We buy jointly for municipal utilities that run ground and roof solar parks. Crews wash the framed modules by hand with poles, which is slow, and on roofs it puts people near the edge. We ask for offers for a tracked, radio-controlled solar panel cleaning robot.

1. Quantity: 200 a year. Target price: 9,000 euros each.
2. It washes a strip at least 1.0 m wide in one pass, and travels at 25 m/min or more.
3. It climbs wet modules tilted 20 degrees, and stands still on 25 degrees, also without power.
4. It weighs no more than 50 kg without the supply hose. Crews carry it to the rows: no single load over 35 kg, and no tools to make it ready.
5. Every load fits across a van bed 1.5 m wide.
6. Mean pressure under the tracks is at most 5 kPa, and no metal touches flat glass. It crosses gaps of 50 mm between modules.
7. It washes for 3 hours on one charge. The battery is 24 V, to suit our chargers, and is changed without tools.
8. Water comes by hose at 4 bar, with a G1/4 thread. Use is at most 10 l/min. The robot carries 2 kg of hose, and must turn freely without winding it up.
9. It stops by itself before a track runs off the edge of the array, forward and in reverse. It also stops when the radio link fails, or when someone beside it presses an emergency stop.
10. It has an anchor for a safety rope that takes a rearward pull of 3.3 kN.
11. It works outdoors to IP54, in full sun, on glass at up to 60 °C.

---

**What the slope and the hose ask for**

1. **Design load.** I take 45 kg for the robot and 2 kg for the hose. On 20 degrees the weight pulls back with 47 × 9.81 × sin 20 = 158 N. The brush at its rated 4.3 N m, on an axis 65 mm above the glass, adds 4.3 / 0.065 = 66 N, and I allow 22 N for hose drag. The tracks must push with 246 N.

2. **Grip.** That needs a friction of 246 / (47 × 9.81 × cos 20) = 0.57. Standing on 25 degrees with the hose's drag takes 0.52. The belts get a 4 mm facing of rough open-cell sponge rubber, which drains the water film. It is bought to 0.7 on wet glass, and a tilt test must prove that. What the bristles carry is missing on the belts, though: with the whole head on the bristles, the climb takes 246 / (34.2 × 9.81 × cos 20) = 0.78. Their push must be measured, and softer bristles chosen if it is too high.

**One washing head that comes off**

3. **Roller or discs.** Two disc brushes covering 1.0 m would each be 500 mm across, and hang that far ahead of the tracks. A roller head is 229 mm deep between the ends of its side plates. I take the roller.

4. **One head or two.** A head at each end would save turning. At about 12.8 kg each, the second brings the robot to 58 kg, over the limit of 50. One head stays, at the front.

5. **Fixed or separable.** In one piece the robot is a 45 kg load. With the head off, the body is about 32 kg. Two ring pins, a screwed cable plug and a push-in water tube join them, all worked by hand.

6. **Width.** Six brush segments of 188 mm make 1,128 mm. The chain guard and the rubber side flaps bring the head to about 1,308 mm, which fits the van.

**Keeping bristles on the glass and metal off it**

7. **Float.** The head hangs on two lugs, 20 mm above its pins, in saddles on the body. It can lift by 20 degrees over what it meets. With all its weight taken at the brush axis, 154 mm ahead of the pins, each lug carries 12.8 × 9.81 × 154 / 20 / 2 = 483 N. The saddles are therefore milled in 10 mm 6061 plate.

8. **Height.** At rest the 160 mm brush is pressed in by 15 mm. The flaps clear the glass by 3 mm, and the lowest metal by 25 mm. Slots in the head's brackets let it down 4 mm as bristles wear; metal then clears the glass by 21 mm, and the flaps just brush it.

9. **Brush drive.** A 24 V, 150 W motor with a 7:1 planetary head gives 3 N m at 428 rpm. A 13:19 chain, which loses about 2%, makes that about 4.3 N m at 293 rpm. A motor in line with the brush would stick out 150 mm. Behind the rail it adds no width itself, though its plate, chain and guard take 37 mm.

**Tracks for glass**

10. **Belt.** Two T10 belts, 110 mm wide, lie flat over 470 mm. Mean pressure is 47 × 9.81 / (2 × 0.47 × 0.11) = 4.5 kPa. Belts of 90 mm would give 5.4 kPa and fail. Two rollers on a rocker back each belt between its pulleys.

11. **Pulleys.** With 50 teeth and the belt on, the radius is 84.7 mm, and over a 50 mm gap it sinks 3.8 mm. At 60 mm radius it would sink 5.5 mm. The acetal grows in the sun, so the tooth grooves have play, and are 0.9 mm deeper than the teeth.

12. **Track torque.** Each track needs 246 / 2 × 0.0796 = 9.8 N m. A 120 W motor gives 0.38 N m at 3,000 rpm. Through a 50:1 worm at 55% efficiency that is 10.5 N m rated, and 21 N m peak. Speed is 60 rpm × 0.5 m = 30 m/min. Planetary gearboxes would waste less, but the worm is cheap and turns the motor lengthwise into a 280 mm wide body.

13. **Holding.** A moving worm doesn't lock reliably. A spring brake of 0.5 N m on each motor holds 25 N m at the pulley, against 8.6 N m on 25 degrees with the hose's drag.

14. **Shaft and frame.** Two opposite keys press each acetal hub with about 4 MPa at the rated torque. The shaft runs in bearings on both sides of the pulley, one in the body wall and one on a 5 mm side plate. Belt tension is set near 300 N a run, above the peak pull of 21 / 0.0796 = 264 N.

**Hose, rope and edges**

15. **Boom.** A 25 mm square tube on a rotary union holds the hose above the glass, and turns endlessly. Its tip stands 718 mm from the union's axis, and the rear edge sensors 626 mm. With a tip at 618 mm the hose could snag them or hide an edge. The quick coupling adds 50 mm, so the hose loads the union with 20 N × 0.768 m = 15.4 N m, against a rating of 40. At the notch where the hose enters, the tube sees about 40 MPa.

16. **Rope.** An M12 eye, whose ring turns on its bolt, screws into a 20 × 160 × 30 mm bar, welded in the corner of floor and rear wall.

17. **Edges.** Three laser distance sensors look down 419 mm ahead of the drive axles. The outer two stand 68 mm outside the belts, so they also catch slanting edges. Two more look down behind the tracks, just as far out, on arms from the rear wall.

**Making 200 a year for the price**

No piece needs a mould, which 200 machines a year would hardly repay.

- Body, lid and hood: 5052 sheet, laser cut, folded, powder coated. The chain guard, made the same way, has flanges that stop 3 mm short at their ends, for the press brake's punch.
- Side plates, rockers, coupling plates, end plates: 6061, laser cut, with fits machined afterwards.
- Rails, boom, spray bar: 6063 profile, sawn, then drilled, tapped or milled as each needs. The spray bar's profile needs its own extrusion die.
- Pulleys and rollers: acetal, turned; the pulleys' teeth are hobbed. Hand grips: acetal, milled.
- Drive shafts, idler axles and brush stubs: 303 stainless, turned. Roller axles: 6061, turned.
- Swivel bracket: 4 mm S355, folded, zinc under powder.
- Flaps and skirt: 2 mm EPDM, cut; the flaps are then cured over a form.
- Bought: gearmotors, belts, chain, brush segments, bearings, seals, battery, drivers, radio, sensors, union, hose, quick coupling, nozzles, rope eye, handles and fasteners.

**Wiring and water**

- The 24 V, 30 Ah pack feeds a 40 A fuse and relay, then a 15 A fuse for each of three motor drivers. The drivers lie on a plate that leads their heat into the floor.
- The emergency stop opens both the relay's coil and the drivers' enable line. Loss of radio opens the relay.
- One cable runs from the head's plug to the brush motor, and one to its three sensors.
- Water runs through boom, union and an 8 mm tube to a valve and six nozzles.

**Assembly and service**

1. Press in nuts and studs, weld the body, coat it.
2. Fit shaft housings, then lower the gearmotors through the hatch and slide them onto the shafts.
3. Fit coupling plates, axle guides, rockers and spacers.
4. Put each belt on together with its two pulleys, then the side plate, and the hand grip in its window. A new belt goes on the same way.
5. Fit rear-wall parts, electrics, battery, lid and boom.
6. Build the head round its brush, lower it into the saddles, pin it and connect it.

To change the battery, swing the boom forward, open the lid, undo the strap and unplug the pack. Brush segments come off the left end of their tube, once the brush is out and its stub is drawn.

**Check against the brief**

1. Price: not costed; a priced parts list must show whether 9,000 euros holds. Folded sheet, stock profiles, worm gearboxes and the absence of moulds serve it.
2. Strip and speed: met, 1,128 mm and 30 m/min.
3. Slope: the brakes suffice by the sum above. A straight climb leaves only 7% of the rated torque for the belts' own friction, so climbing, turning on the slope and grip are to be tested, and stronger track motors fitted if torque runs short.
4. Mass: by estimate 45 kg of 50, in loads of 32 and 13 kg of 35. The larger pack that point 7 asks for must fit into the body's last 3 kg or be carried by itself, so the loads are to be weighed with it. The body is lifted by a 130 × 40 mm window in each side plate. With 32 kg on them, the bare 5 mm edges would cut into the hands, so a rounded grip, 21 mm thick, sits over each window's upper edge and leaves 35 mm for the fingers. No tools: met. Head and body are joined by hand. The supply hose's G1/4 thread would need a spanner each time, so a quick coupling comes with the robot: one half stays on the boom, and the other is screwed to the hose once and stays there. A knurled sleeve, turned by hand, joins the two.
5. Van: met, 1,308 mm.
6. Pressure: met, 4.5 kPa mean. Metal clearance: met, 25 mm, or 21 mm with the head let down for wear or the rope eye turned upright; when the head lifts fully, the motor plate's rear corner dips to about 11 or 7 mm. Gaps: to be tested.
7. Run time: missed. A new pack gives 720 Wh / 240 W = 3.0 h, without reserve and still to be tested; at the full rated 21 A it lasts 1.4 h. An aged pack falls short, so one of more ampere-hours must be sized from the measured draw; its weight takes from the climbing torque. Lid, hatch and drivers leave its case hardly any room to grow, so whether enough fits is to be checked. The model still has the 30 Ah pack. Battery change: met. Chargers: the pack is lithium-ion with an XT60 plug, and the buyer must still say what charging voltage and plug theirs have.
8. Water: met, 6 × 1.2 l/min at 3 bar, so at most 8.3 l/min at 4 bar. Hose: the boom carries it and turns endlessly, but a lifted head can raise the water tube into the boom's sweep. An elbow in place of the valve's straight fitting must lead it out lower; that isn't in the model yet, and is then to be tested.
9. Edges: to be tested, forward and in reverse. The rear sensors stand 94 mm behind the idler axles and 68 mm outside the belts. An edge that slants by an angle a from square therefore meets a sensor 94 + 68 × tan a mm before it meets a belt's corner, so never less than 94 mm. But the sensors see the 50 mm gaps too. If the controller waits out a gap, 94 − 50 = 44 mm are left to stop in reverse, and a reversing speed that allows this must be worked out. On the rear wall itself, 154 mm inboard of the belts' outer edges, the sensors would miss edges between about 31 and 85 degrees from square. Stops: to be tested. The body also shades the rear aerial towards the front, so the radio's range is to be measured there.
10. Rope: the eye is rated 500 × 9.81 = 4,905 N in every direction. A DIN 580 eye of this size is rated 340 × 9.81 = 3,335 N, barely enough, and only for a straight pull, while across the slope the rope pulls sideways. The ring turns on its bolt but isn't hinged, or it would drop onto the glass 48 mm below. The welded bar is to be tested, with straight and sideways pulls.
11. IP54: to be tested. Heat: not shown. At rated load the worm gearboxes alone shed 2 × 120 × 0.45 = 108 W into a closed black box, so its temperature in full sun must be worked out against the limits of pack and drivers.

design.py (build123d, millimetres) builds the pieces and their assembly, and ends with product, the parts list, where each made piece names the folder of its shop programs. Its other words: bodies: what moves as one, the first standing still; joins: how the copies of a body hold; joints: a tree, each at 0 in the pose drawn; stops: copies that meet at the end of a range; couples: gears, screws, belts and cables; rolls: how it runs on the floor; cables: drawn only; order: each copy with the way it comes from, and how far; show: about six seconds of the product at work; along: threaded on before the wire is fixed; yearly: how many are made in a year; spec: the ratings, loads, sizes and flows of such a product; drives: what moves each axis; tools: tool points with their payload. Part 1 of 4:

FILE: design.py
"""Tracked solar panel cleaning robot: a battery box between two toothed belts pushes a hooded roller brush.

The brush end is the front (-x), the left track lies at -y, and the origin is on the glass between the four pulleys.
"""
import math

from build123d import *


# ---------------------------------------------------------------- threads and fasteners
PITCH = {3: 0.5, 4: 0.7, 5: 0.8, 6: 1, 8: 1.25, 10: 1.5, 12: 1.75}  # ISO metric coarse
CLEAR = {3: 3.4, 4: 4.5, 5: 5.5, 6: 6.6, 8: 9, 10: 10.5, 12: 13}
CAP_HEAD = {4: (7, 3), 5: (8.5, 4), 6: (10, 5), 8: (13, 6)}  # ISO 4762: diameter, key
BUTTON_HEAD = {3: (5.7, 1.65, 2), 4: (7.6, 2.2, 2.5), 5: (9.5, 2.75, 3)}  # ISO 7380: diameter, height, key
SUNK_HEAD = {4: (8.96, 2.5), 6: (13.44, 4)}  # ISO 10642: diameter, key
CLINCH = {4: (5.4, 7.9, 2), 5: (6.4, 8.7, 2), 6: (8.7, 11, 4)}  # clinch nuts: shank, body, height
BEARING = {6001: (12, 28, 8, 17.1), 6002: (15, 32, 9, 20.4), 6004: (20, 42, 12, 27)}  # bore, outside, width, inner ring
G18, G18_PITCH = 9.728, 0.907  # pipe thread G1/8
G14, G14_PITCH = 13.157, 1.337  # pipe thread G1/4
LEAD = 0.5  # lead-in chamfer
EDGE_BREAK = 0.3  # milled off the cut edges that a hand meets, where a piece is too large for the tumbler
SLIP, PRESS, PRESS_PLATE = 0.03, 0.01, 0.02  # play of a keyed shaft or a standing axle; a bearing's grip on its shaft, and in aluminium
ACETAL_SEAT = {6001: 27.86, 6004: 41.8}  # half a per cent tight, which lasts when the sun warms the hub
SIDES = (-1, 1)  # left, right

# ---------------------------------------------------------------- belts and pulleys (T10, DIN 7721)
BELT_PITCH, BELT_TEETH, BELT_W = 10, 144, 110
BELT_BACK, FACING = 2, 4  # the facing is soft sponge rubber with a rough top, whose grain and pores drain the water film; drawn plain
SPLICE_X, SPLICE = -166, (1, 0.5)  # seam of the facing: width, depth
TOOTH_ROOT, TOOTH_TIP, TOOTH_H = 5.3, 3.5, 2.5
RIB_W, RIB_H = 6, 4  # guide rib K6
PULLEY_TEETH, PULLEY_D = 50, 157.3
GROOVE_TOP, GROOVE_FLOOR, GROOVE_DEEP = 6.6, 3.4, 3.4  # tooth space N of DIN 7721, whose play takes up the acetal's growth; without its corner radii
RIB_GROOVE_W, RIB_GROOVE_DEEP = 6.6, 4.5
RECESS_D, RECESS_R, WEB = 128, 5, 14
WEB_HOLES, WEB_HOLE_D, WEB_HOLE_PCD = 6, 22, 82
PULLEY_HUB_D, PULLEY_HUB_L, IDLER_BORE = 56, 70, 36
TRACK_Y = 207
AXLE_X = (BELT_TEETH - PULLEY_TEETH) * BELT_PITCH / 4
AXLE_Z = PULLEY_D / 2 + BELT_BACK + FACING

# ---------------------------------------------------------------- box
BOX_T, BOX_R = 3, 4  # sheet, inside radius
BOX_Y, BOX_FRONT, BOX_REAR, BOX_TOP = 140, -330, 312, 177
BOX_BOTTOM = 30
NOSE_X, NOSE_ANGLE = -283, 50
NOSE_Z = BOX_TOP - (NOSE_X - BOX_FRONT) * math.tan(math.radians(NOSE_ANGLE))
WALL_Y, FLOOR_Z = BOX_Y - BOX_T, BOX_BOTTOM + BOX_T  # inner faces
THIN_T, SENSOR_T = 2, 3  # sheet of lid, coamings and cradle, and of the sensors' brackets; bent at a radius of one thickness
LID_X, LID_L, LID_W, LID_H, LID_TOP = 58.5, 411, 250, 18, 197
LID_FRONT, LID_REAR = LID_X - LID_L / 2, LID_X + LID_L / 2
CORNER_GAP = 0.5  # between two flanges of a tray
HATCH_L, HATCH_W, COAMING_H = 379, 218, 14
GASKET_W, GASKET_T = 12, 6  # closed-cell foam, squeezed by a third
GRIP_W, GRIP_L, GRIP_R = 90, 32, 15
HINGE_X, HINGE_Y, HINGE_Z = -154, 85, 190
HINGE_FOOT_X, HINGE_FOOT_PITCH, HINGE_LEAF_Z, HINGE_LEAF_PITCH, HINGE_T = -170, 34, 185, 37, 2.5
LATCH_GAP, LATCH_Z, LATCH_SLOT = 1.2, 186, (9, 5.5)
LATCH_THREAD, LATCH_PIN, LATCH_TRAVEL, LATCH_BEVEL = 10, 5, 5, 40  # M10 x 1; the lid's edge lands on the bevel and pushes the pin back
LATCH_X = LID_REAR + THIN_T + LATCH_GAP
LATCH_SLOT_Z = LATCH_Z + (LATCH_SLOT[1] - LATCH_PIN) / 2 - 0.05  # the gasket lifts the slot's lower edge against the pin
LATCH_L, LATCH_W, LATCH_H, LATCH_SCREWS = 15, 40, 18, 26
BUTTON_X, BUTTON_HOLE = 57, 22.3
GUARD_D, GUARD_H, GUARD_FLOOR, GUARD_RIM, GUARD_PIN = 54, 42, 1.5, 6, (-32, 8)
STOP_Z = 125  # stop button on the rear wall
EYE_THREAD, EYE_SHANK, EYE_COLLAR, EYE_RING, EYE_H = 12, 20.5, (30, 10), (30, 54), 53  # rope eye M12, whose ring turns on its bolt
ANCHOR = (20, 160, 30)  # bar in the corner of floor and rear wall, which spreads the jerk of an arrested fall
EYE_Z = FLOOR_Z + ANCHOR[2] / 2
AERIAL_Y, AERIAL_Z, AERIAL_HOLE = 60, 100, 6.5
GLAND_Y, GLAND_Z, GLAND_HOLE = 40, 150, 12.2
SENSOR_L, SENSOR_W, SENSOR_H, SENSOR_SCREWS = 28, 20, 22, 18
EAR_Y, EAR_TOP, EAR_W, EAR_L, EAR_H = 97, 179, 32, 30, 23  # brackets of the rear edge sensors
EAR_SENSOR, EAR_SCREW_Z, EAR_SCREWS = 17, 164, 54
ARM_Y, ARM_L, ARM_CLIP_Y = 203, 286, 190  # they reach out behind the belts, as far as the front sensors
SOCKET_DOWN, SOCKET_HOLE, SOCKET_SCREWS = 25, 24, 52  # the head's socket, measured down the nose
PLUG_D, PLUG_H, PLUG_CAP_H, SOCKET_T = 40, 36, 62, 3  # the plug's round sleeve turns between the socket's screws
CLIP_XS, CLIP_Z = (-129, 118), 103  # cable clips on the side walls
CLIP_D, CLIP_T, CLIP_W, CLIP_REACH = 8, 1.2, 10, 12
LID_CLIP_X, LID_CLIP_DOWN = -70, 4

# ---------------------------------------------------------------- electrics
BATTERY_X, BATTERY = 182, (110, 190, 151)
CRADLE_H, CRADLE_PLAY, STRAP_ROOM = 40, 1, 3.5  # beside the pack's ends, and beside its long faces, where a strap of up to 2.5 lies
BATTERY_R, BATTERY_WELL, BATTERY_BAR = 6, (72, 110, 36), (20, 12)  # the carrying bar spans a well with room for the fingers
BATTERY_PLUG, BATTERY_PLUG_Z = (22, 18, 10), 160  # XT60 at the top of its front face: the pack is unplugged there, and charged off the robot
STRAP_W, STRAP_T, STRAP_SLOT, STRAP_SLOT_Z = 25, 2, (30, 5), 25
CHASSIS_X, CHASSIS = 18, (196, 210, 3)  # mounting plate
CHASSIS_Z = FLOOR_Z + CHASSIS[2]
FLOOR_STUDS = [(CHASSIS_X + x, y) for x in (-88, 88) for y in (-95, 95)]
DRIVER_X, DRIVER_YS, DRIVER, DRIVER_STUDS = 66, (-56, 0, 56), (96, 52, 26), 84  # left track, brush, right track
RECEIVER_AT, RECEIVER, RECEIVER_STUDS = (-35, 66), (64, 30, 16), 52
FOOT_T = 2  # feet of drivers and receiver
BOARD_AT, BOARD, STANDOFF_L = (-33, -20), (90, 130, 1.6), 10
BOARD_Z = FLOOR_Z + STANDOFF_L
BOARD_HOLES = [(x, y) for x in (-40, 40) for y in (-60, 0, 60)]
BOARD_PLUGS = {"battery": (22, -56), "left power": (30, -43), "brush power": (30, -26), "right power": (30, -9),
               "left signal": (16, 28), "brush signal": (16, 45), "right signal": (30, 48),
               "left sensor": (-38, -34), "front sensor": (-38, -16), "right sensor": (-38, 14),
               "stop": (-38, 30), "power button": (-38, 46), "receiver": (-18, 58)}

# ---------------------------------------------------------------- track frames
PLATE_Y, PLATE_T, PLATE_H, NECK_H = 266, 5, 100, 55
PLATE_FRONT, PLATE_REAR, SHOULDER_X, NECK_X, PLATE_R = -270, 276, 156, 181, 8
MID_X = -6  # middle of the window and of the rocker
WINDOW_L, WINDOW_H, WINDOW_UP = 130, 40, 2
WINDOW_TOP = WINDOW_UP + WINDOW_H / 2
CARRY_L, CARRY_T, CARRY_UNDER, CARRY_UP = 88, 8, 5, 15  # rounded grip over the window's upper edge, by which the body is carried
CARRY_SCREWS, CARRY_SCREW_UP, CARRY_SINK = 60, 7.5, 3
DRAIN_D, DRAIN_PITCH = 4, 248
SPACER_AF, SPACER_UP = 12, 34
SPACER_PITCHES = 304, 124  # the four outer ones, and the two over the rollers
SPACERS = ([(x, AXLE_Z + z) for x in (-SPACER_PITCHES[0] / 2, SPACER_PITCHES[0] / 2) for z in (-SPACER_UP, SPACER_UP)]
           + [(MID_X + side * SPACER_PITCHES[1] / 2, AXLE_Z + SPACER_UP) for side in SIDES])
SPACER_L, STUD_DEEP, SCREW_DEEP = PLATE_Y - BOX_Y, 14, 13  # tapped M6 at the box, M5 at the plate
PIVOT_Z, PIVOT_D, BUSH_D = AXLE_Z - SPACER_UP, 9.95, 12
ROLLER_D, ROLLER_L, ROLLER_BORE, ROLLER_X, ROLLER_GROOVE = 50, 86, 22, 63, (7, 2.2)
ROLLER_Z = FACING + BELT_BACK + TOOTH_H + ROLLER_D / 2
ROLLER_AXLE_D, ROLLER_AXLE_L = 16, 90
ROCKER_T, ROCKER_HUB_R, ROCKER_END_R = 4, 14, 8
ROCKER_SWING = 5  # then an arm of the inner plate meets the spacer above it
ROCKER_ARM = round((2 * SPACER_UP - SPACER_AF / 2 - ROCKER_END_R - ROLLER_X * math.sin(math.radians(ROCKER_SWING))) / math.cos(math.radians(ROCKER_SWING)) - 0.05, 1)
BUSH_FLANGE, END_PLAY = 1, 0.2
WALL_BORE, WALL_PCD, GEAR_FLANGE_D, GEAR_RECESS = 50, 68, 80, 4  # flange of a size 30 worm gearbox
WALL_FLANGE_D, WALL_FLANGE_T = 88, 6  # housing and gearbox clamp the wall metal to metal, and the pilot ends 2 short of the recess's floor
O_RING, O_GROOVE = (78, 2), (2.7, 1.5)  # outside the screws, squeezed by a quarter
WALL_SEAT_Y, WALL_BOSS_D, WALL_BOSS_Y, SEAL = 135, 44, 154, (15, 30, 7)
OUTER_D, OUTER_L, OUTER_BORE, OUTER_SCREWS, PLATE_BORE = 46, 12, 24, 36, 25
GEARBOX_Y, GEARBOX_L, WORM_UP, MOTOR_D, MOTOR_END = 82.5, 63, 30, 76, 124
BRAKE_D, BRAKE_L = 56, 28  # cover of the spring brake on each track motor
OUTPUT_D, OUTPUT_KEY = 14, (5, 40, 3)  # keys DIN 6885: width, length, depth of the seat
HUB_BORE, HUB_KEY, COLLAR_D = 20, (6, 63, 3.5), 25  # two opposite keys press the acetal with 4 MPa at the rated torque
CIRCLIP_GROOVE, CIRCLIP_SLOT, CIRCLIP_T = 19, 1.3, 1.2  # DIN 471 20 x 1.2
SLOT_FROM, SLOT_TO = -5, 21  # travel of the idler axle
GUIDE_L, GUIDE_H, GUIDE_T, GUIDE_R, GUIDE_SCREWS = 76, 48, 17, 6, (60, 36)
GUIDE_X = AXLE_X + (SLOT_FROM + SLOT_TO) / 2
GUIDE_POCKET = (52, 30.4, 14, 3)  # length, width, depth, corner
SLIDER, PULL_UP = (20, 30, 12), 10  # the axle bolt's nut, which a screw beside the bolt pulls back
PULL_Z = GUIDE_POCKET[2] - SLIDER[2] / 2
AXLE_SPIGOT, GUIDE_SLOT = (14, 2.5), 14.2  # the idler axle's end runs in the guide's slot
AXLE_WASHER = (20, 12)  # a round collar: the tension screw pushes on it, and the bolt's head turns clear of the screw
BLOCK_X, BLOCK, BLOCK_SCREWS = 210, (10, 36, 16), 24  # tension block

# ---------------------------------------------------------------- brush head, measured from the axis of its hood (u to the rear, v up)
BRUSH_X, HEAD_Z = -506, 80
SEGMENTS, SEGMENT_L, CORE_D, BRISTLE_L = 6, 188, 50, 55
BRUSH_PRESS = 15  # so far the glass bends the bristles back when the head hangs on its lugs
BRUSH_Z = CORE_D / 2 + BRISTLE_L - BRUSH_PRESS
BRUSH_V = BRUSH_Z - HEAD_Z
TUFT_ROWS, TUFTS, TUFT_D, TUFT_FLARE = 16, 10, 12, 3.5
TUBE_W, TUBE_T, TUBE_LEFT, TUBE_RIGHT, PIN_D, PIN_L = 25, 2, 572.5, 576, 5, 40
PIN_Y = SEGMENTS * SEGMENT_L / 2 + PIN_D / 2
TUBE_SEAT, TUBE_SEAT_DEEP = 21.6, 32  # both ends are broached square, which cleans up the widest raw bore
STUB_PLUG, STUB_PLUG_R, STUB_LEAD = (TUBE_SEAT + PRESS_PLATE, 30), 2, 1  # both stubs are pressed in by a square plug, up to their collars
STUB_COLLAR, STUB_SHOULDER, STUB_KEY = (30, 4), 19, (5, 16, 3)
HEAD_Y, END_T = 582, 12  # inner face and thickness of the end plates
IDLE_FLOAT, IDLE_COLLAR = 1, (40, 6)  # the left bearing floats in the end plate, so far off its seat's floor
IDLE_PULLER = (6, 12)  # thread by which the left stub is drawn: the segments come off at this end
BUFFER, BUFFER_T = (50, 50, 20), 12  # a sponge ring behind its collar, squeezed by 30%, takes up the segments' tolerance and growth
END_SEATS = {-1: BEARING[6002][1] + PRESS_PLATE, 1: BEARING[6002][1] - PRESS_PLATE}
END_FRONT, END_REAR, END_BOTTOM, END_TOP, END_RELIEF = -107, 122, -50, 24, (24, 10)
CELL, RAIL_CORE = 20, 4.2  # profile of the 20 series, groove 6
GROOVE_W, LIP, CAVITY_W, CAVITY_DEEP, GROOVE_FLOOR_DEEP = 6.2, 1.6, 11, 3.4, 6.1
RAIL_U, RAIL_VS = END_REAR - CELL / 2, [END_TOP - CELL / 2 - k * CELL for k in range(3)]
FRONT_RAIL_U, SCREW_V = -95, RAIL_VS[1]
RAIL_SCREWS = [(RAIL_U, RAIL_VS[0]), (RAIL_U, SCREW_V), (FRONT_RAIL_U, SCREW_V)]
FLAP_US, RAIL_TAP = (-36, 36), 17
STRIP_US = (FRONT_RAIL_U, *FLAP_US, RAIL_U)
HOOD_T, HOOD_U, HOOD_SHOULDER, HOOD_CORNER = 1.5, 102, 60, 8
CREASE_U, CREASE_ANGLE, CROWN_R = 75, 50, 93
HOOD_FLANGE_U, HOOD_SCREW_YS = END_REAR - 1, (-574, -245, 245, 574)
HEAD_CLIP_YS = (90, 370)
CAP_SCREW_US, CAP_SCREW_Y, CAP_SCREW_DEEP = (-90, 90), 590, 8
FLAP_T, FLAP_REAR, FLAP_BEND_V, FLAP_R, FLAP_ANGLE, FLAP_TAIL, FLAP_CORNER = 2, 104, -24, 50, 58, 20, 8
FLAP_WASHER_D, FLAP_GRIP = 12, 1.6  # washers in the flaps' holes: the screws clamp metal, and the rubber is squeezed by a fifth
STRIP_T, STRIP_H, STRIP_REAR = 2, 18, 120
SKIRT_T, SKIRT_H, SKIRT_SCREWS, SKIRT_PITCH = 2, 36, 9, 143
SKIRT_YS = [(k - (SKIRT_SCREWS - 1) / 2) * SKIRT_PITCH for k in range(SKIRT_SCREWS)]
HANDLE_Y, HANDLE, HANDLE_SCREWS, HANDLE_FOOT = 278, (136, 27, 38), 117, 7
HANDLE_POCKET, HANDLE_POCKET_Z = 14, 15  # open pocket over each screw: width, floor
CHAIN_PITCH, CHAIN_LINKS, CHAIN_ROLLER, CHAIN_Y = 9.525, 50, 6.35, 617.5  # chain 06B-1
BIG_TEETH, SMALL_TEETH, CHAIN_C, SPROCKET_T, SPROCKET_L = 19, 13, 161.7, 5.3, 20
MOTOR_V = -8
MOTOR_U = math.sqrt(CHAIN_C**2 - (MOTOR_V - BRUSH_V) ** 2)
MOTOR_PLATE_T, MOTOR_PLATE_BOTTOM = 5, -55
MOTOR_PLATE = [(END_FRONT, MOTOR_PLATE_BOTTOM), (208, MOTOR_PLATE_BOTTOM), (208, 24), (142, 29), (79, 57), (END_FRONT, 57)]
BRUSH_MOTOR_D, BRUSH_MOTOR_L, MOTOR_PILOT, MOTOR_PCD, MOTOR_TRAVEL = 60, 150, 26, 45, 4
GUARD_DEEP, GUARD_REAR, GUARD_BOTTOM, GUARD_TOP, GUARD_LOW = 30, 196, -53, 50, 22  # chain guard
GUARD_RELIEF = 3  # at the ends of its flanges, room for the punch
GUARD_POSTS = [(-74, 34), (128, -7)]
GUARD_Y = HEAD_Y + END_T + MOTOR_PLATE_T + GUARD_DEEP
BAR_L, BAR_W, BAR_H, BAR_BORE, BAR_FIN = 1000, 18, 22, 8.8, 2.5  # spray bar
BAR_REACH = 12.5  # from the rail to the ports, which leaves room for a socket spanner on the nozzles
BAR_U, BAR_V = FRONT_RAIL_U - CELL / 2 - BAR_REACH, 13
BAR_SCREW_YS, VALVE_Y = (-380, -190, 0, 190, 380), 55
NOZZLE_YS = [(k - 2.5) * 190 for k in range(6)]
VISOR_FRONT, VISOR_REAR, VISOR_W, VISOR_SENSOR_U, VISOR_SCREW_U, VISOR_SCREWS = -174, -77, 76, -148, -85, 44  # front sensor's plate
VISOR_R, BUMPER_PITCH = 12, 22  # three screws stand along its front edge
BUMPER = (12, 56, 3)  # they hold a strip under it, which takes the knocks ahead of the sensor
BUMPER_U, BUMPER_YS = VISOR_FRONT + BUMPER[0] / 2, (-BUMPER_PITCH, 0, BUMPER_PITCH)
TRACK_SENSOR_Y = 330  # one more sensor looks down ahead of each track, 68 outside its belt
SHELF_V, SHELF_L, SHELF_H, FRONT_SCREW_V = 26, 59, 23, 41  # their brackets on the hood's front wall reach over the spray bar
SPLITTER_Y, SPLITTER, FRONT_CLIP_YS, FRONT_CLIP_V = -70, (44, 16, 18), (-190, 0, 190), 38  # the three sensors' leads join there

# ---------------------------------------------------------------- coupling of head and box
FLOAT_X, FLOAT_Z, FLOAT_SWING = -352, 72, 20  # the head hangs on its lugs at working depth, and lifts over what it meets
LUG_D, LUG_L, LUG_UP, LUG_SPIGOT = 14, 6, 20, (8, 4.5)
TOW_T, TOW_FRONT, TOW_HORN, TOW_REAR, TOW_TOP, TOW_TONGUE, TOW_BOTTOM = 10, -16, -11, 68, 32, -14, -32  # coupling plate, from the pin
TOW_SCREWS = [(36, -20), (36, 20), (56, 0)]
TOW_LEAD, TOW_LEAD_ANGLE, SIDE_PLAY = 3, 30, 1  # the plates' top edges guide the head in from 4 to either side
SADDLE_WALL = 4  # upright behind the bush, so that it can't climb out
TEE, CHEEK_T, TEE_R = 50, 5, 3  # the head's brackets are cut from a T-section 50 x 50 x 5: its web is the cheek, and its flange the base
CHEEK_Y, CHEEK_BOTTOM, CHEEK_STEP, BASE_BOTTOM = BOX_Y + TOW_T + SIDE_PLAY, -14, -14, -7.5  # the base ends above the skirt
BRACKET_Y = CHEEK_Y + CHEEK_T / 2
BASE_SCREWS = 34  # two screws on each side of the cheek, so nothing pries: an arrested fall pulls each with 470 N at most
WEAR_TRAVEL, HEAVY_WASHER = 4, 2  # the head is let down in the brackets' slots as its bristles wear
RING_PIN_D, RING_PIN_HOLE, RING_PIN_L, RING_PIN_CLIP, CLIP_WIRE = 8, 8.2, 22, 17.8, 1.6
FLOAT_BUSH_D, FLOAT_BUSH_BORE, FLOAT_BOSS_D = 12, 8.1, LUG_D - 0.1  # its boss lies in the plate's saddle, which lines up the holes for the pin

# ---------------------------------------------------------------- hose boom
SWIVEL_X, SWIVEL_TOP, SWIVEL_L, SWIVEL_W, SWIVEL_FEET = -203, 254, 72, 76, 122
SWIVEL_T = 4  # steel, since a pull on the boom's tip bends its top
SWIVEL_WINDOW, SWIVEL_WINDOW_Z, SWIVEL_SCREWS, SWIVEL_HOLE = 41, 214.5, (46, 106), 16.3
UNION_D, UNION_FOOT, UNION_L = 22, 4.3, 36.7
STEM_D, STEM_TOP = 16, 32  # the stem carries the boom on two plain bearings, at about 45 MPa with 2 kg on the tip
HUB_D, HUB_L, TANG_L, TANG_R, TANG_PIN, SET_SCREW_DEEP = 26, 36, 30, 6, 23, 15
BOOM_W, BOOM_T, BOOM_L, BOOM_Z = 25, 1.5, 705, 274.5  # so long that the hose hangs outside the rear edge sensors
BOOM_X, PLUG_W = SWIVEL_X + HUB_D / 2, BOOM_W - 2 * BOOM_T - 0.2
CUTOUT_FROM, CUTOUT_TO, CUTOUT_DEEP = 58, 200, 3  # along the boom: a notch across its top
BOOM_PIN_L = BOOM_W + 3  # both pins' tapered ends stand outside the tube, so each bears on two whole walls
INLET_L, INLET_BORE, INLET_TAP, INLET_PIN = 46, 8, 11, (3, 7.5)
HOSE_D, HOSE_BORE, HOSE_Z, HOSE_FROM, HOSE_DOWN = 13, 8, 309.5, -154, 50

UP, DOWN = (Align.CENTER, Align.CENTER, Align.MIN), (Align.CENTER, Align.CENTER, Align.MAX)


# ================================================================ places
def at(point, z, x=(1, 0, 0)):
    """A piece at a point, with its own z and x along two directions."""
    return Location(Plane(origin=point, x_dir=x, z_dir=z))


def outward(side, x, y, z):
    return at((x, side * y, z), (0, side, 0))


def inward(side, x, y, z):
    return at((x, side * y, z), (0, -side, 0))


def upright(side, x, y, z, t):
    """A plate of thickness t with its inner face at y, the same way round on both sides."""
    return at((x, y + t if side > 0 else -y, z), (0, -1, 0))


def rearward(x, y, z):
    return at((x, y, z), (1, 0, 0), (0, 1, 0))


def forward(x, y, z):
    return at((x, y, z), (-1, 0, 0), (0, 1, 0))


def head(u, y, v):
    return BRUSH_X + u, y, HEAD_Z + v


def pair(pitch):
    return -pitch / 2, pitch / 2


def grid(pitches):
    return [(a, b) for a in pair(pitches[0]) for b in pair(pitches[1])]


def circle_of_four(pcd):
    return grid((pcd / math.sqrt(2), pcd / math.sqrt(2)))


SLOPE = Vector(math.cos(math.radians(NOSE_ANGLE)), 0, math.sin(math.radians(NOSE_ANGLE)))
NOSE_OUT = Vector(-SLOPE.Z, 0, SLOPE.X)
SOCKET = at(Vector(NOSE_X, 0, BOX_TOP) - SLOPE * SOCKET_DOWN, NOSE_OUT, (0, 1, 0))
WALL_STUDS = SPACERS + [(MID_X, PIVOT_Z)]
WALL_SCREWS = [(-AXLE_X + x, AXLE_Z + z) for x, z in circle_of_four(WALL_PCD)]
GUIDE_NUTS = [(GUIDE_X + x, AXLE_Z + z) for x, z in grid(GUIDE_SCREWS)]
TOW_NUTS = [(FLOAT_X + x, FLOAT_Z + z) for x, z in TOW_SCREWS]
SWIVEL_NUTS = [(SWIVEL_X + x, y) for x, y in grid(SWIVEL_SCREWS)]
HINGE_FEET = [(HINGE_FOOT_X, side * HINGE_Y + y) for side in SIDES for y in pair(HINGE_FOOT_PITCH)]
HINGE_LEAF_YS = [side * HINGE_Y + y for side in SIDES for y in pair(HINGE_LEAF_PITCH)]
LATCH_NUTS = [(LATCH_X + LATCH_L / 2, y) for y in pair(LATCH_SCREWS)]
EAR_SCREW_YS = [side * EAR_Y + y for side in SIDES for y in pair(EAR_SCREWS)]
FRONT_SCREW_YS = [middle + y for middle in (-TRACK_SENSOR_Y, TRACK_SENSOR_Y, SPLITTER_Y) for y in pair(SENSOR_SCREWS)]
UNIT_STUDS = [(DRIVER_X + x, y) for y in DRIVER_YS for x in pair(DRIVER_STUDS)] + [(RECEIVER_AT[0] + x, RECEIVER_AT[1]) for x in pair(RECEIVER_STUDS)]
STANDOFFS = [(BOARD_AT[0] + x, BOARD_AT[1] + y) for x, y in BOARD_HOLES]
MOTOR_SCREWS = [(MOTOR_U + u, MOTOR_V + v) for u, v in circle_of_four(MOTOR_PCD)]


# ================================================================ features that many pieces share
def half_section(corners, lead=LEAD):
    """Half the section of a round piece from its (diameter, z) corners, taken anticlockwise; outer corners are chamfered."""
    points = [Vector(d / 2, z) for d, z in corners]
    outline = []
    for before, corner, after in zip(points[-1:] + points, points, points[1:] + points[:1]):
        a, b = corner - before, after - corner
        if lead and corner.X > 0 and a.cross(b).Z > 0.9 * a.length * b.length and min(a.length, b.length) > 0.1:
            size = min(lead, 0.6 * a.length, 0.6 * b.length)
            outline += [corner - a.normalized() * size, corner + b.normalized() * size]
        else:
            outline.append(corner)
    with BuildSketch(Plane.XZ) as section:
        Polygon(*outline, align=None)
    return section.sketch


def stepped(start, outside, bore=None, lead=LEAD):
    """Half section from steps of (diameter, z at which it ends), outside and in the bore."""
    def corners(steps):
        return [corner for (d, end), begin in zip(steps, [start] + [z for _, z in steps]) for corner in ((d, begin), (d, end))]
    return half_section(corners(outside) + corners(bore or [(0, outside[-1][1])])[::-1], lead)


def tapped_hole(d, depth, pitch=None):
    """A blind thread down from z = 0, with its core drilled three pitches deeper."""
    pitch = pitch or PITCH[d]
    core = round(d - pitch, 1)
    floor = -depth - 3 * pitch
    with BuildPart() as hole:
        revolve(half_section([(0, floor - 0.3 * core), (core, floor), (core, -depth), (d, -depth), (d, 0), (0, 0)], 0), Axis.Z)
    return hole.part


def folded(line, t, radii, plane=Plane.XZ):
    """Section of a bent sheet that lies to the left of a line; radii are those of the line's corners."""
    with BuildSketch(plane) as section:
        with BuildLine():
            FilletPolyline(*line, radius=radii)
            offset(amount=t, side=Side.LEFT)
        make_face()
    return section.sketch


def tray(length, width, height, t):
    """A sheet with four flanges folded up from z = 0; the long ones cover the ends of the short ones."""
    bend = 2 * t
    with BuildPart() as part:
        extrude(folded([(-width / 2, height), (-width / 2, 0), (width / 2, 0), (width / 2, height)], t, bend, Plane.YZ), length / 2 - bend, both=True)
        extrude(folded([(-length / 2, height), (-length / 2, 0), (length / 2, 0), (length / 2, height)], t, bend), width / 2 - bend, both=True)
        with Locations(*[(0, y, bend) for y in pair(width - t)]):
            Box(length, t, height - bend, align=UP)
        with Locations(*[(x, 0, bend) for x in pair(length - t)]):
            Box(t, width - 2 * t - 2 * CORNER_GAP, height - bend, align=UP)
    return part.part


def keyseat(shaft_d, key, z):
    """The seat of a round-ended key on the +x side of a shaft."""
    width, length, depth = key
    with BuildPart() as seat:
        with BuildSketch(Plane.YZ.offset(shaft_d / 2 - depth)):
            with Locations((0, z)):
                SlotOverall(length, width, rotation=90)
        extrude(amount=width)
    return seat.part


def circlip_groove(z):
    with BuildPart() as groove:
        revolve(stepped(z, [(COLLAR_D, z + CIRCLIP_SLOT)], [(CIRCLIP_GROOVE, z + CIRCLIP_SLOT)], 0), Axis.Z)
    return groove.part


# ================================================================ box
BOX_OUTLINE = [(BOX_REAR, FLOOR_Z), (BOX_REAR, BOX_TOP), (NOSE_X, BOX_TOP), (BOX_FRONT, NOSE_Z), (BOX_FRONT, FLOOR_Z)]


def make_tub():
    with BuildPart() as tub:
        section = folded([(-BOX_Y, BOX_TOP), (-BOX_Y, BOX_BOTTOM), (BOX_Y, BOX_BOTTOM), (BOX_Y, BOX_TOP)], BOX_T, BOX_R + BOX_T, Plane.YZ.offset(BOX_FRONT))
        extrude(section, BOX_REAR - BOX_FRONT, dir=(1, 0, 0))
        with BuildSketch(Plane.XZ) as side:
            Polygon((BOX_REAR, 0), *BOX_OUTLINE[1:-1], (BOX_FRONT, 0), align=None)
            fillet(side.vertices().filter_by(lambda v: v.Y > 0), BOX_R + BOX_T)
        extrude(amount=BOX_Y, both=True, mode=Mode.INTERSECT)
        with BuildSketch(Plane.XZ):
            for d, places in ((WALL_BORE + 0.3, [(-AXLE_X, AXLE_Z)]), (CLEAR[6], WALL_SCREWS), (6, WALL_STUDS),
                              (CLINCH[5][0], GUIDE_NUTS), (CLINCH[6][0], TOW_NUTS), (CLEAR[5], [(x, CLIP_Z) for x in CLIP_XS])):
                with Locations(*places):
                    Circle(d / 2)
        extrude(amount=BOX_Y, both=True, mode=Mode.SUBTRACT)
        with Locations(*[(x, y, FLOOR_Z) for x, y in FLOOR_STUDS]):
            Hole(4 / 2, BOX_T)
    return tub.part


def make_deck():
    """Rear wall, top, nose and front wall in one strip, welded between the tub's sides."""
    with BuildPart() as deck:
        extrude(folded(BOX_OUTLINE, BOX_T, BOX_R + BOX_T), WALL_Y, both=True)
        fillet(deck.edges().filter_by(Axis.X).group_by(Axis.Z)[0], BOX_R)
        with BuildSketch(Plane.XY.offset(BOX_TOP)):
            with Locations((LID_X, 0)):
                RectangleRounded(HATCH_L, HATCH_W, THIN_T)
            for d, places in ((CLINCH[5][0], SWIVEL_NUTS), (CLINCH[4][0], HINGE_FEET + LATCH_NUTS)):
                with Locations(*places):
                    Circle(d / 2)
        extrude(amount=-BOX_T, mode=Mode.SUBTRACT)
        with BuildSketch(Plane.YZ.offset(BOX_REAR)):
            for d, places in ((BUTTON_HOLE, [(0, STOP_Z)]), (CLEAR[EYE_THREAD], [(0, EYE_Z)]), (AERIAL_HOLE, [(AERIAL_Y, AERIAL_Z)]),
                              (GLAND_HOLE, [(side * GLAND_Y, GLAND_Z) for side in SIDES]), (CLINCH[4][0], [(y, EAR_SCREW_Z) for y in EAR_SCREW_YS])):
                with Locations(*places):
                    Circle(d / 2)
        extrude(amount=-BOX_T, mode=Mode.SUBTRACT)
        with BuildSketch(Plane(SOCKET)):
            Circle(SOCKET_HOLE / 2)
            with GridLocations(SOCKET_SCREWS, 0, 2, 1):
                Circle(CLINCH[4][0] / 2)
        extrude(amount=-BOX_T, mode=Mode.SUBTRACT)
    return deck.part


def make_coaming():
    """Half the rim round the hatch."""
    x, y = HATCH_L / 2 + THIN_T, HATCH_W / 2 + THIN_T
    with BuildPart() as coaming:
        extrude(folded([(-x, -y), (x, -y), (x, y - THIN_T)], THIN_T, 2 * THIN_T, Plane.XY), COAMING_H, dir=(0, 0, 1))
    return coaming.part


def make_cradle():
    with BuildPart() as cradle:
        add(tray(BATTERY[1] + 2 * (THIN_T + CRADLE_PLAY), BATTERY[0] + 2 * (THIN_T + STRAP_ROOM), CRADLE_H, THIN_T))
        with BuildSketch(Plane.XZ):
            with Locations((0, STRAP_SLOT_Z)):
                SlotOverall(*STRAP_SLOT)
        extrude(amount=BATTERY[0], both=True, mode=Mode.SUBTRACT)
    return cradle.part


def make_anchor_bar():
    with BuildPart() as bar:
        Box(*ANCHOR)
        with Locations(rearward(0, 0, 0)):
            Hole(EYE_THREAD / 2)
    return bar.part


def make_lid():
    """Its top face lies on z = 0."""
    with BuildPart() as lid:
        add(tray(LID_L, LID_W, LID_H, THIN_T), rotation=(180, 0, 0))
        with Locations((BUTTON_X - LID_X, 0)):
            Hole(BUTTON_HOLE / 2, THIN_T)
        with Locations(*[forward(-LID_L / 2, y, HINGE_LEAF_Z - LID_TOP) for y in HINGE_LEAF_YS]):
            Hole(CLINCH[4][0] / 2, THIN_T)
        with BuildSketch(Plane(rearward(LID_L / 2, 0, LATCH_SLOT_Z - LID_TOP))):
            SlotOverall(*LATCH_SLOT)
        extrude(amount=-THIN_T, mode=Mode.SUBTRACT)
    return lid.part


def make_grip():
    with BuildPart() as grip:
        extrude(folded([(GRIP_L, THIN_T), (0, THIN_T), (0, -LID_H)], THIN_T, 2 * THIN_T), GRIP_W / 2, both=True)
        fillet(grip.edges().filter_by(Axis.Z).group_by(Axis.X)[-1], GRIP_R)
        with BuildSketch(Plane(rearward(THIN_T, 0, LATCH_SLOT_Z - LID_TOP))):
            SlotOverall(*LATCH_SLOT)
        extrude(amount=-THIN_T, mode=Mode.SUBTRACT)
    return grip.part


GASKET_OUTSIDE = (HATCH_L + THIN_T + GASKET_W, HATCH_W + THIN_T + GASKET_W, GASKET_W / 2)
GASKET_INSIDE = (HATCH_L + THIN_T - GASKET_W, HATCH_W + THIN_T - GASKET_W, THIN_T)


def make_lid_gasket():
    with BuildPart() as gasket:
        with BuildSketch():
            RectangleRounded(*GASKET_OUTSIDE)
            RectangleRounded(*GASKET_INSIDE, mode=Mode.SUBTRACT)
        extrude(amount=GASKET_T)
    return gasket.part


def make_latch_block():
    with BuildPart() as block:
        Box(LATCH_L, LATCH_W, LATCH_H, align=UP)
        with Locations(rearward(LATCH_L / 2, 0, LATCH_Z - BOX_TOP)):
            Hole(LATCH_THREAD / 2, LATCH_L)
        with Locations(*[(0, y, LATCH_H) for y in pair(LATCH_SCREWS)]):
            CounterSinkHole(CLEAR[4] / 2, SUNK_HEAD[4][0] / 2, counter_sink_angle=90)
    return block.part


def sensor_bracket(side):
    """An arm from the rear wall to the sensor beside the track; its origin is the middle of its length."""
    with BuildPart() as bracket:
        extrude(folded([(EAR_L, 0), (0, 0), (0, -EAR_H)], SENSOR_T, 2 * SENSOR_T), ARM_L / 2, both=True)
        fillet(bracket.edges().filter_by(Axis.Z).group_by(Axis.X)[-1], 4)
        with Locations(*[(EAR_SENSOR, side * (TRACK_SENSOR_Y - ARM_Y) + y) for y in pair(SENSOR_SCREWS)]):
            Hole(CLEAR[3] / 2, SENSOR_T)
        with Locations(*[rearward(SENSOR_T, side * (EAR_Y - ARM_Y) + y, EAR_SCREW_Z - EAR_TOP) for y in pair(EAR_SCREWS)]):
            Hole(CLEAR[4] / 2, SENSOR_T)
    return bracket.part


def make_left_sensor_bracket():
    return sensor_bracket(-1)


def make_right_sensor_bracket():
    return sensor_bracket(1)


def make_mounting_plate():
    """Carries the electrics, and leads the drivers' heat into the floor."""
    with BuildPart() as plate:
        with BuildSketch():
            RectangleRounded(CHASSIS[0], CHASSIS[1], 6)
            for d, places in ((CLEAR[4], FLOOR_STUDS), (4, UNIT_STUDS), (4.2, STANDOFFS)):
                with Locations(*[(x - CHASSIS_X, y) for x, y in places]):
                    Circle(d / 2, mode=Mode.SUBTRACT)
        extrude(amount=CHASSIS[2])
    return plate.part


def make_control_board():
    with BuildPart() as board:
        with BuildSketch():
            Rectangle(BOARD[0], BOARD[1])
            with Locations(*BOARD_HOLES):
                Circle(3.2 / 2, mode=Mode.SUBTRACT)
        extrude(amount=BOARD[2])
    return board.part


# ================================================================ tracks
def pulley_blank():
    """Rim, web and hub; z = 0 is the middle of the belt."""
    with BuildPart() as wheel:
        revolve(stepped(-BELT_W / 2, [(PULLEY_D, -RIB_GROOVE_W / 2), (PULLEY_D - 2 * RIB_GROOVE_DEEP, RIB_GROOVE_W / 2), (PULLEY_D, BELT_W / 2)], lead=0), Axis.Z)
        with BuildSketch(Plane.XZ) as recess:
            Polygon((PULLEY_HUB_D / 2, WEB / 2), (RECESS_D / 2, WEB / 2), (RECESS_D / 2, BELT_W), (0, BELT_W), (0, PULLEY_HUB_L / 2), (PULLEY_HUB_D / 2, PULLEY_HUB_L / 2), align=None)
            fillet(recess.vertices().group_by(Axis.Y)[0], RECESS_R)
            mirror(about=Plane.XZ)
        revolve(axis=Axis.Z, mode=Mode.SUBTRACT)
    return wheel.part


def pulley():
    r = PULLEY_D / 2
    with BuildPart() as wheel:
        add(pulley_blank())
        with BuildSketch(Plane.XY.offset(-BELT_W / 2)):
            with PolarLocations(0, PULLEY_TEETH):
                Polygon((r - GROOVE_DEEP, -GROOVE_FLOOR / 2), (r, -GROOVE_TOP / 2), (r, GROOVE_TOP / 2), (r - GROOVE_DEEP, GROOVE_FLOOR / 2), align=None)
            with PolarLocations(WEB_HOLE_PCD / 2, WEB_HOLES, start_angle=90):
                Circle(WEB_HOLE_D / 2)
        extrude(amount=BELT_W, mode=Mode.SUBTRACT)
    return wheel.part


def bore_with_lead_in(start, steps):
    """What a stepped bore takes away, with a chamfer at both mouths."""
    (first, _), (last, end) = steps[0], steps[-1]
    corners = [corner for (d, z), begin in zip(steps, [start] + [z for _, z in steps]) for corner in ((d, begin), (d, z))]
    corners = [(first + 2 * LEAD, start), (first, start + LEAD)] + corners[1:-1] + [(last, end - LEAD), (last + 2 * LEAD, end)]
    with BuildPart() as bore:
        revolve(half_section([(0, start)] + corners + [(0, end)], 0), Axis.Z)
    return bore.part


KEYWAY_TOP = HUB_BORE / 2 + 2.8  # DIN 6885, key 6


def make_drive_pulley():
    with BuildPart() as wheel:
        add(pulley())
        add(bore_with_lead_in(-PULLEY_HUB_L / 2, [(HUB_BORE, PULLEY_HUB_L / 2)]), mode=Mode.SUBTRACT)
        Box(2 * KEYWAY_TOP, HUB_KEY[0], BELT_W, mode=Mode.SUBTRACT)
    return wheel.part


def make_idler_pulley():
    seat, deep, half = ACETAL_SEAT[6004], BEARING[6004][2] + END_PLAY, PULLEY_HUB_L / 2
    with BuildPart() as wheel:
        add(pulley())
        add(bore_with_lead_in(-half, [(seat, deep - half), (IDLER_BORE, half - deep), (seat, half)]), mode=Mode.SUBTRACT)
    return wheel.part


SHAFT_END_DEEP = 13  # tapped M5


def make_drive_shaft():
    """z is the distance from the robot's middle."""
    journal, _, width, ring = BEARING[6001]
    hub_from, hub_to, end = TRACK_Y - PULLEY_HUB_L / 2, TRACK_Y + PULLEY_HUB_L / 2, PLATE_Y - END_PLAY
    with BuildPart() as shaft:
        revolve(stepped(GEARBOX_Y - GEARBOX_L / 2 + 3, [(OUTPUT_D - SLIP, WALL_SEAT_Y - 2), (SEAL[0] + PRESS, WALL_BOSS_Y + 4), (COLLAR_D, hub_from),
                                                         (HUB_BORE - SLIP, hub_to + 6), (ring - 0.6, PLATE_Y - width), (journal, end)]), Axis.Z)
        add(circlip_groove(hub_to + END_PLAY), mode=Mode.SUBTRACT)
        add(keyseat(OUTPUT_D, OUTPUT_KEY, GEARBOX_Y), mode=Mode.SUBTRACT)
        with PolarLocations(0, 2):
            add(keyseat(HUB_BORE, HUB_KEY, TRACK_Y), mode=Mode.SUBTRACT)
        with Locations((0, 0, end)):
            add(tapped_hole(5, SHAFT_END_DEEP), mode=Mode.SUBTRACT)
    return shaft.part


def make_idler_axle():
    """z is the distance from the robot's middle. It stands still, so it slides by hand through both inner rings, which lie between its collar and a circlip."""
    face, (spigot, spigot_l) = BOX_Y + GUIDE_T, AXLE_SPIGOT
    with BuildPart() as axle:
        revolve(stepped(face - spigot_l, [(spigot, face), (COLLAR_D, TRACK_Y - PULLEY_HUB_L / 2), (BEARING[6004][0] - SLIP, PLATE_Y)], [(CLEAR[10], PLATE_Y)]), Axis.Z)
        add(circlip_groove(TRACK_Y + PULLEY_HUB_L / 2), mode=Mode.SUBTRACT)
    return axle.part


def wall_housing_blank():
    """z = 0 is the face that lies on the box."""
    _, seat, width, _ = BEARING[6002]
    inner, outer = WALL_SEAT_Y - BOX_Y, WALL_BOSS_Y - BOX_Y
    with BuildPart() as housing:
        revolve(stepped(inner, [(WALL_BORE - 0.05, 0), (WALL_FLANGE_D, WALL_FLANGE_T), (WALL_BOSS_D, outer)],
                        [(seat - PRESS_PLATE, inner + width), (SEAL[1] - 4, outer - SEAL[2]), (SEAL[1], outer)]), Axis.Z)
    return housing.part


def make_wall_housing():
    groove, deep = O_GROOVE
    with BuildPart() as housing:
        add(wall_housing_blank())
        revolve(stepped(0, [(O_RING[0] + 2 * groove, deep)], [(O_RING[0], deep)], 0), Axis.Z, mode=Mode.SUBTRACT)
        with Locations(*circle_of_four(WALL_PCD)):
            Hole(CLEAR[6] / 2)
    return housing.part


def make_outer_housing():
    """z = 0 is the face that lies on the side plate."""
    _, seat, width, _ = BEARING[6001]
    with BuildPart() as housing:
        revolve(stepped(0, [(OUTER_D, OUTER_L)], [(seat - PRESS_PLATE, width), (OUTER_BORE, OUTER_L)]), Axis.Z)
        with GridLocations(OUTER_SCREWS, 0, 2, 1):
            Hole(4 / 2)
    return housing.part


def make_side_plate():
    """Its y = 0 runs through both axles."""
    with BuildPart() as plate:
        with BuildSketch() as outline:
            with Locations(((PLATE_FRONT + PLATE_REAR) / 2, 0)):
                SlotOverall(PLATE_REAR - PLATE_FRONT, NECK_H)
            upper = [(NECK_X, NECK_H / 2), (SHOULDER_X, PLATE_H / 2), (-SHOULDER_X, PLATE_H / 2), (-NECK_X, NECK_H / 2)]
            Polygon(*upper, *[(x, -y) for x, y in upper[::-1]], align=None)
            fillet(outline.vertices().filter_by(lambda v: abs(v.X) < NECK_X + 1), PLATE_R)
            with Locations((MID_X, WINDOW_UP)):
                SlotOverall(WINDOW_L, WINDOW_H, mode=Mode.SUBTRACT)
            with Locations((GUIDE_X, 0)):
                SlotCenterToCenter(SLOT_TO - SLOT_FROM, CLEAR[10], mode=Mode.SUBTRACT)
            for d, places in ((PLATE_BORE, [(-AXLE_X, 0)]), (CLEAR[4], [(-AXLE_X + x, 0) for x in pair(OUTER_SCREWS)]),
                              (CLEAR[5], [(x, z - AXLE_Z) for x, z in WALL_STUDS] + [(BLOCK_X, y) for y in pair(BLOCK_SCREWS)]),
                              (DRAIN_D, [(MID_X + x, 0) for x in pair(DRAIN_PITCH)]),
                              (4, [(MID_X + x, WINDOW_TOP + CARRY_SCREW_UP) for x in pair(CARRY_SCREWS)])):
                with Locations(*places):
                    Circle(d / 2, mode=Mode.SUBTRACT)
        extrude(amount=PLATE_T)
    return plate.part


def make_hand_grip():
    """x = 0 lies on the side plate's outer face, and y = 0 on the window's upper edge, which bears on the slot's floor."""
    inner = -PLATE_T - END_PLAY - CARRY_T
    with BuildPart() as grip:
        with BuildSketch() as section:
            Polygon((inner, -CARRY_UNDER), (CARRY_T, -CARRY_UNDER), (CARRY_T, CARRY_UP), (inner, CARRY_UP), align=None)
            fillet(section.vertices().group_by(Axis.Y)[0], CARRY_T)
            fillet(section.vertices().group_by(Axis.Y)[-1], 3)
            Rectangle(PLATE_T + END_PLAY, CARRY_UP + 1, align=(Align.MAX, Align.MIN), mode=Mode.SUBTRACT)
        extrude(amount=CARRY_L / 2, both=True)
        with Locations(*[rearward(CARRY_T, CARRY_SCREW_UP, z) for z in pair(CARRY_SCREWS)]):
            CounterBoreHole(CLEAR[4] / 2, 4.25, CARRY_SINK, CARRY_T + END_PLAY)
    return grip.part


def make_spacer():
    with BuildPart() as spacer:
        with BuildSketch():
            RegularPolygon(SPACER_AF / 2, 6, major_radius=False)
        extrude(amount=SPACER_L)
        add(tapped_hole(6, STUD_DEEP), rotation=(180, 0, 0), mode=Mode.SUBTRACT)
        with Locations((0, 0, SPACER_L)):
            add(tapped_hole(5, SCREW_DEEP), mode=Mode.SUBTRACT)
    return spacer.part


PIVOT_HEX_L = ROLLER_AXLE_L - 2 * (BUSH_FLANGE + END_PLAY)


def make_rocker_pivot():
    middle = TRACK_Y - BOX_Y
    with BuildPart() as pivot:
        revolve(stepped(0, [(PIVOT_D, SPACER_L)]), Axis.Z)
        with BuildSketch(Plane.XY.offset(middle)):
            RegularPolygon(SPACER_AF / 2, 6, major_radius=False)
        extrude(amount=PIVOT_HEX_L / 2, both=True)
        add(tapped_hole(6, STUD_DEEP), rotation=(180, 0, 0), mode=Mode.SUBTRACT)
        with Locations((0, 0, SPACER_L)):
            add(tapped_hole(5, SCREW_DEEP), mode=Mode.SUBTRACT)
    return pivot.part

def rocker(arms):
    drop = ROLLER_Z - PIVOT_Z
    with BuildPart() as plate:
        with BuildSketch() as outline:
            half = [(ROLLER_X + ROCKER_END_R, drop - ROCKER_END_R), (ROLLER_X + ROCKER_END_R, drop + ROCKER_END_R + 2), (0, ROCKER_HUB_R)]
            Polygon(*half, *[(-x, y) for x, y in half[1::-1]], align=None)
            fillet(outline.vertices(), ROCKER_END_R)
            if arms:
                with Locations(*[(side * ROLLER_X, (drop + ROCKER_ARM) / 2) for side in SIDES]):
                    SlotCenterToCenter(ROCKER_ARM - drop, 2 * ROCKER_END_R, rotation=90)
                fillet(outline.vertices().filter_by(lambda v: abs(abs(v.X) - ROLLER_X + ROCKER_END_R) < 0.01 and drop < v.Y < ROCKER_HUB_R), ROCKER_END_R)
            for d, places in ((BUSH_D, [(0, 0)]), (CLEAR[5], [(-ROLLER_X, drop), (ROLLER_X, drop)])):
                with Locations(*places):
                    Circle(d / 2, mode=Mode.SUBTRACT)
        extrude(amount=ROCKER_T)
    return plate.part


def make_inner_rocker():
    return rocker(arms=True)


def make_outer_rocker():
    return rocker(arms=False)


def make_roller():
    """The seats are a little deeper than the bearings, so the acetal can grow between them."""
    seat, seat_deep = ACETAL_SEAT[6001], BEARING[6001][2] + END_PLAY
    half, (groove, deep) = ROLLER_L / 2, ROLLER_GROOVE
    with BuildPart() as roller:
        revolve(stepped(-half, [(ROLLER_D, half)], [(seat, seat_deep - half), (ROLLER_BORE, half - seat_deep), (seat, half)]), Axis.Z)
        revolve(stepped(-groove / 2, [(ROLLER_D, groove / 2)], [(ROLLER_D - 2 * deep, groove / 2)], 0), Axis.Z, mode=Mode.SUBTRACT)
    return roller.part


AXLE_END_DEEP = 9  # tapped M5


def make_roller_axle():
    journal, _, width, _ = BEARING[6001]
    half, shoulder = ROLLER_AXLE_L / 2, ROLLER_L / 2 - width
    with BuildPart() as axle:
        revolve(stepped(-half, [(journal + PRESS, -shoulder), (ROLLER_AXLE_D, shoulder), (journal + PRESS, half)]), Axis.Z)
        with Locations(*[at((0, 0, end * half), (0, 0, end)) for end in SIDES]):
            add(tapped_hole(5, AXLE_END_DEEP), mode=Mode.SUBTRACT)
    return axle.part


def make_axle_guide():
    """z = 0 lies on the box; the slider runs in the pocket."""
    length, width, deep, corner = GUIDE_POCKET
    with BuildPart() as guide:
        with BuildSketch():
            RectangleRounded(GUIDE_L, GUIDE_H, GUIDE_R)
            SlotCenterToCenter(SLOT_TO - SLOT_FROM, GUIDE_SLOT, mode=Mode.SUBTRACT)
            with Locations(*grid(GUIDE_SCREWS)):
                Circle(CLEAR[5] / 2, mode=Mode.SUBTRACT)
        extrude(amount=GUIDE_T)
        with BuildSketch():
            RectangleRounded(length, width, corner)
        extrude(amount=deep, mode=Mode.SUBTRACT)
        with Locations(rearward(GUIDE_L / 2, PULL_UP, PULL_Z)):
            Hole(CLEAR[5] / 2, (GUIDE_L - length) / 2 + corner)
    return guide.part


def make_axle_slider():
    """Tapped M10 for the axle bolt, and M5 across for the screw that tensions the belt's inner edge."""
    with BuildPart() as slider:
        Box(*SLIDER)
        Hole(10 / 2)
        with Locations(rearward(0, PULL_UP, 0)):
            Hole(5 / 2)
    return slider.part


def make_tension_block():
    with BuildPart() as block:
        Box(*BLOCK, align=UP)
        with GridLocations(0, BLOCK_SCREWS, 1, 2):
            Hole(5 / 2)
        with Locations(rearward(0, 0, BLOCK[2] / 2)):
            Hole(8 / 2)
    return block.part


# ================================================================ coupling
def saddle(top):
    """The bush drops to its round end; the lug above it hangs on the upright front wall, and meets the slanted rear one when the head is lifted."""
    r, foot = LUG_D / 2, Vector(LUG_D / 2, SADDLE_WALL)
    to_lug = Vector(0, LUG_UP).rotate(Axis.Z, -FLOAT_SWING) - foot
    wall = to_lug.rotate(Axis.Z, -math.degrees(math.asin(r / to_lug.length)))
    with BuildSketch() as pocket:
        Polygon((-r, 0), (r, 0), foot, foot + wall * ((top - SADDLE_WALL) / wall.Y), (-r, top), align=None)
        Circle(r)
    return pocket.sketch


def coupling_blank():
    front, rear = TOW_SCREWS[0][0] - 12, TOW_REAR - 16
    with BuildSketch() as outline:
        Polygon((TOW_FRONT, TOW_TONGUE), (front - 8, TOW_TONGUE), (front, TOW_BOTTOM), (rear, TOW_BOTTOM), (TOW_REAR, -12), (TOW_REAR, 12), (rear, TOW_TOP),
                (TOW_HORN, TOW_TOP), (TOW_FRONT, 8), align=None)
        fillet(outline.vertices(), 4)
    return outline.sketch


TOW_LEAD_H = TOW_LEAD / math.tan(math.radians(TOW_LEAD_ANGLE))


def coupling_plate(side):
    """Its origin is the pin, on the face that lies on the box."""
    web = TOW_T - LUG_L
    with BuildPart() as plate:
        extrude(coupling_blank(), TOW_T)
        extrude(Plane.XY.offset(web) * saddle(TOW_TOP), LUG_L, mode=Mode.SUBTRACT)
        with BuildSketch(Plane.YZ):
            Polygon((TOW_TOP - TOW_LEAD_H, TOW_T), (TOW_TOP, TOW_T - TOW_LEAD), (TOW_TOP, TOW_T), align=None)
        extrude(amount=TOW_REAR, both=True, mode=Mode.SUBTRACT)
        Hole(RING_PIN_HOLE / 2)
        with Locations(*[(x, y, TOW_T) for x, y in TOW_SCREWS]):
            CounterSinkHole(CLEAR[6] / 2, SUNK_HEAD[6][0] / 2, counter_sink_angle=90)
        if side > 0:
            mirror(about=Plane.XY, mode=Mode.REPLACE)
    return plate.part


def make_left_coupling_plate():
    return coupling_plate(-1)


def make_right_coupling_plate():
    return coupling_plate(1)


BASE_X, BASE_TOP = BRUSH_X + END_REAR - FLOAT_X, HEAD_Z + END_TOP - FLOAT_Z  # from the pin
BASE_SLOTS = [(y, HEAD_Z + v - FLOAT_Z - WEAR_TRAVEL / 2) for y in pair(BASE_SCREWS) for v in RAIL_VS[:2]]


def tee_section():
    with BuildSketch() as section:
        with Locations((BASE_X, 0)):
            Rectangle(CHEEK_T, TEE, align=(Align.MIN, Align.CENTER))
            Rectangle(TEE, CHEEK_T, align=(Align.MIN, Align.CENTER))
        fillet(section.vertices().group_by(Axis.X)[1].filter_by(lambda v: abs(v.Y) < CHEEK_T), TEE_R)
    return section.sketch


def make_head_bracket():
    """Its origin is the pin's axis in the middle of the cheek."""
    with BuildPart() as bracket:
        extrude(Plane.XY.offset(CHEEK_BOTTOM) * tee_section(), BASE_TOP - CHEEK_BOTTOM)
        with BuildSketch(Plane.XZ):
            with Locations((CHEEK_STEP, BASE_BOTTOM)):
                RectangleRounded(TEE, TEE, TEE_R, align=(Align.MAX, Align.MAX))
            Circle(FLOAT_BUSH_D / 2)
            with Locations((0, LUG_UP)):
                Circle(LUG_SPIGOT[0] / 2)
        extrude(amount=TEE, both=True, mode=Mode.SUBTRACT)
        fillet(bracket.edges().filter_by(Axis.X).filter_by(lambda e: abs(e.center().Y) > TEE / 2 - 1), TEE_R)
        with BuildSketch(Plane.YZ.offset(BASE_X)):
            with Locations(*BASE_SLOTS):
                SlotCenterToCenter(WEAR_TRAVEL, CLEAR[5], rotation=90)
        extrude(amount=CHEEK_T, mode=Mode.SUBTRACT)
    return bracket.part


def make_stop_lug():
    """z = 0 lies on the bracket; the spigot takes the head's weight, and the M5 screw only keeps it in."""
    spigot, spigot_l = LUG_SPIGOT
    with BuildPart() as lug:
        revolve(stepped(-spigot_l, [(spigot - SLIP, 0), (LUG_D, LUG_L)], [(5, LUG_L)]), Axis.Z)
    return lug.part


def make_float_bush():
    """z = 0 lies on the bracket."""
    with BuildPart() as bush:
        revolve(stepped(-CHEEK_T, [(FLOAT_BUSH_D + 2 * PRESS_PLATE, 0), (FLOAT_BOSS_D, LUG_L)], [(FLOAT_BUSH_BORE, LUG_L)]), Axis.Z)
    return bush.part


# ================================================================ brush head
def rail_section(cells):
    """A slotted profile of 20 by so many cells of 20."""
    floor = CAVITY_W / 2 - (GROOVE_FLOOR_DEEP - CAVITY_DEEP)
    half = [(0, GROOVE_W / 2), (-LIP, GROOVE_W / 2), (-LIP, CAVITY_W / 2), (-CAVITY_DEEP, CAVITY_W / 2), (-GROOVE_FLOOR_DEEP, floor)]
    middles = [(k - (cells - 1) / 2) * CELL for k in range(cells)]
    mouths = [Location((side * CELL / 2, y), 90 - 90 * side) for side in SIDES for y in middles] + [Location((0, side * cells * CELL / 2), 90 * side) for side in SIDES]
    with BuildSketch() as section:
        RectangleRounded(CELL, cells * CELL, 1)
        with Locations(*mouths):
            Polygon(*half, *[(x, -y) for x, y in half[::-1]], align=None, mode=Mode.SUBTRACT)
        with Locations(*[(0, y) for y in middles]):
            Circle(RAIL_CORE / 2, mode=Mode.SUBTRACT)
        if cells > 1:
            with GridLocations(0, CELL, 1, cells - 1):
                RectangleRounded(CELL - 2 * LIP, 5.6, 1, mode=Mode.SUBTRACT)
    return section.sketch


def rail(cells, tapped):
    with BuildPart() as bar:
        extrude(rail_section(cells), HEAD_Y, both=True)
        with Locations(*[(0, y, end * HEAD_Y) for y in tapped for end in SIDES]):
            Hole(5 / 2, RAIL_TAP)
    return bar.part


def make_rear_rail():
    return rail(3, (0, CELL))


def make_front_rail():
    return rail(1, (0,))
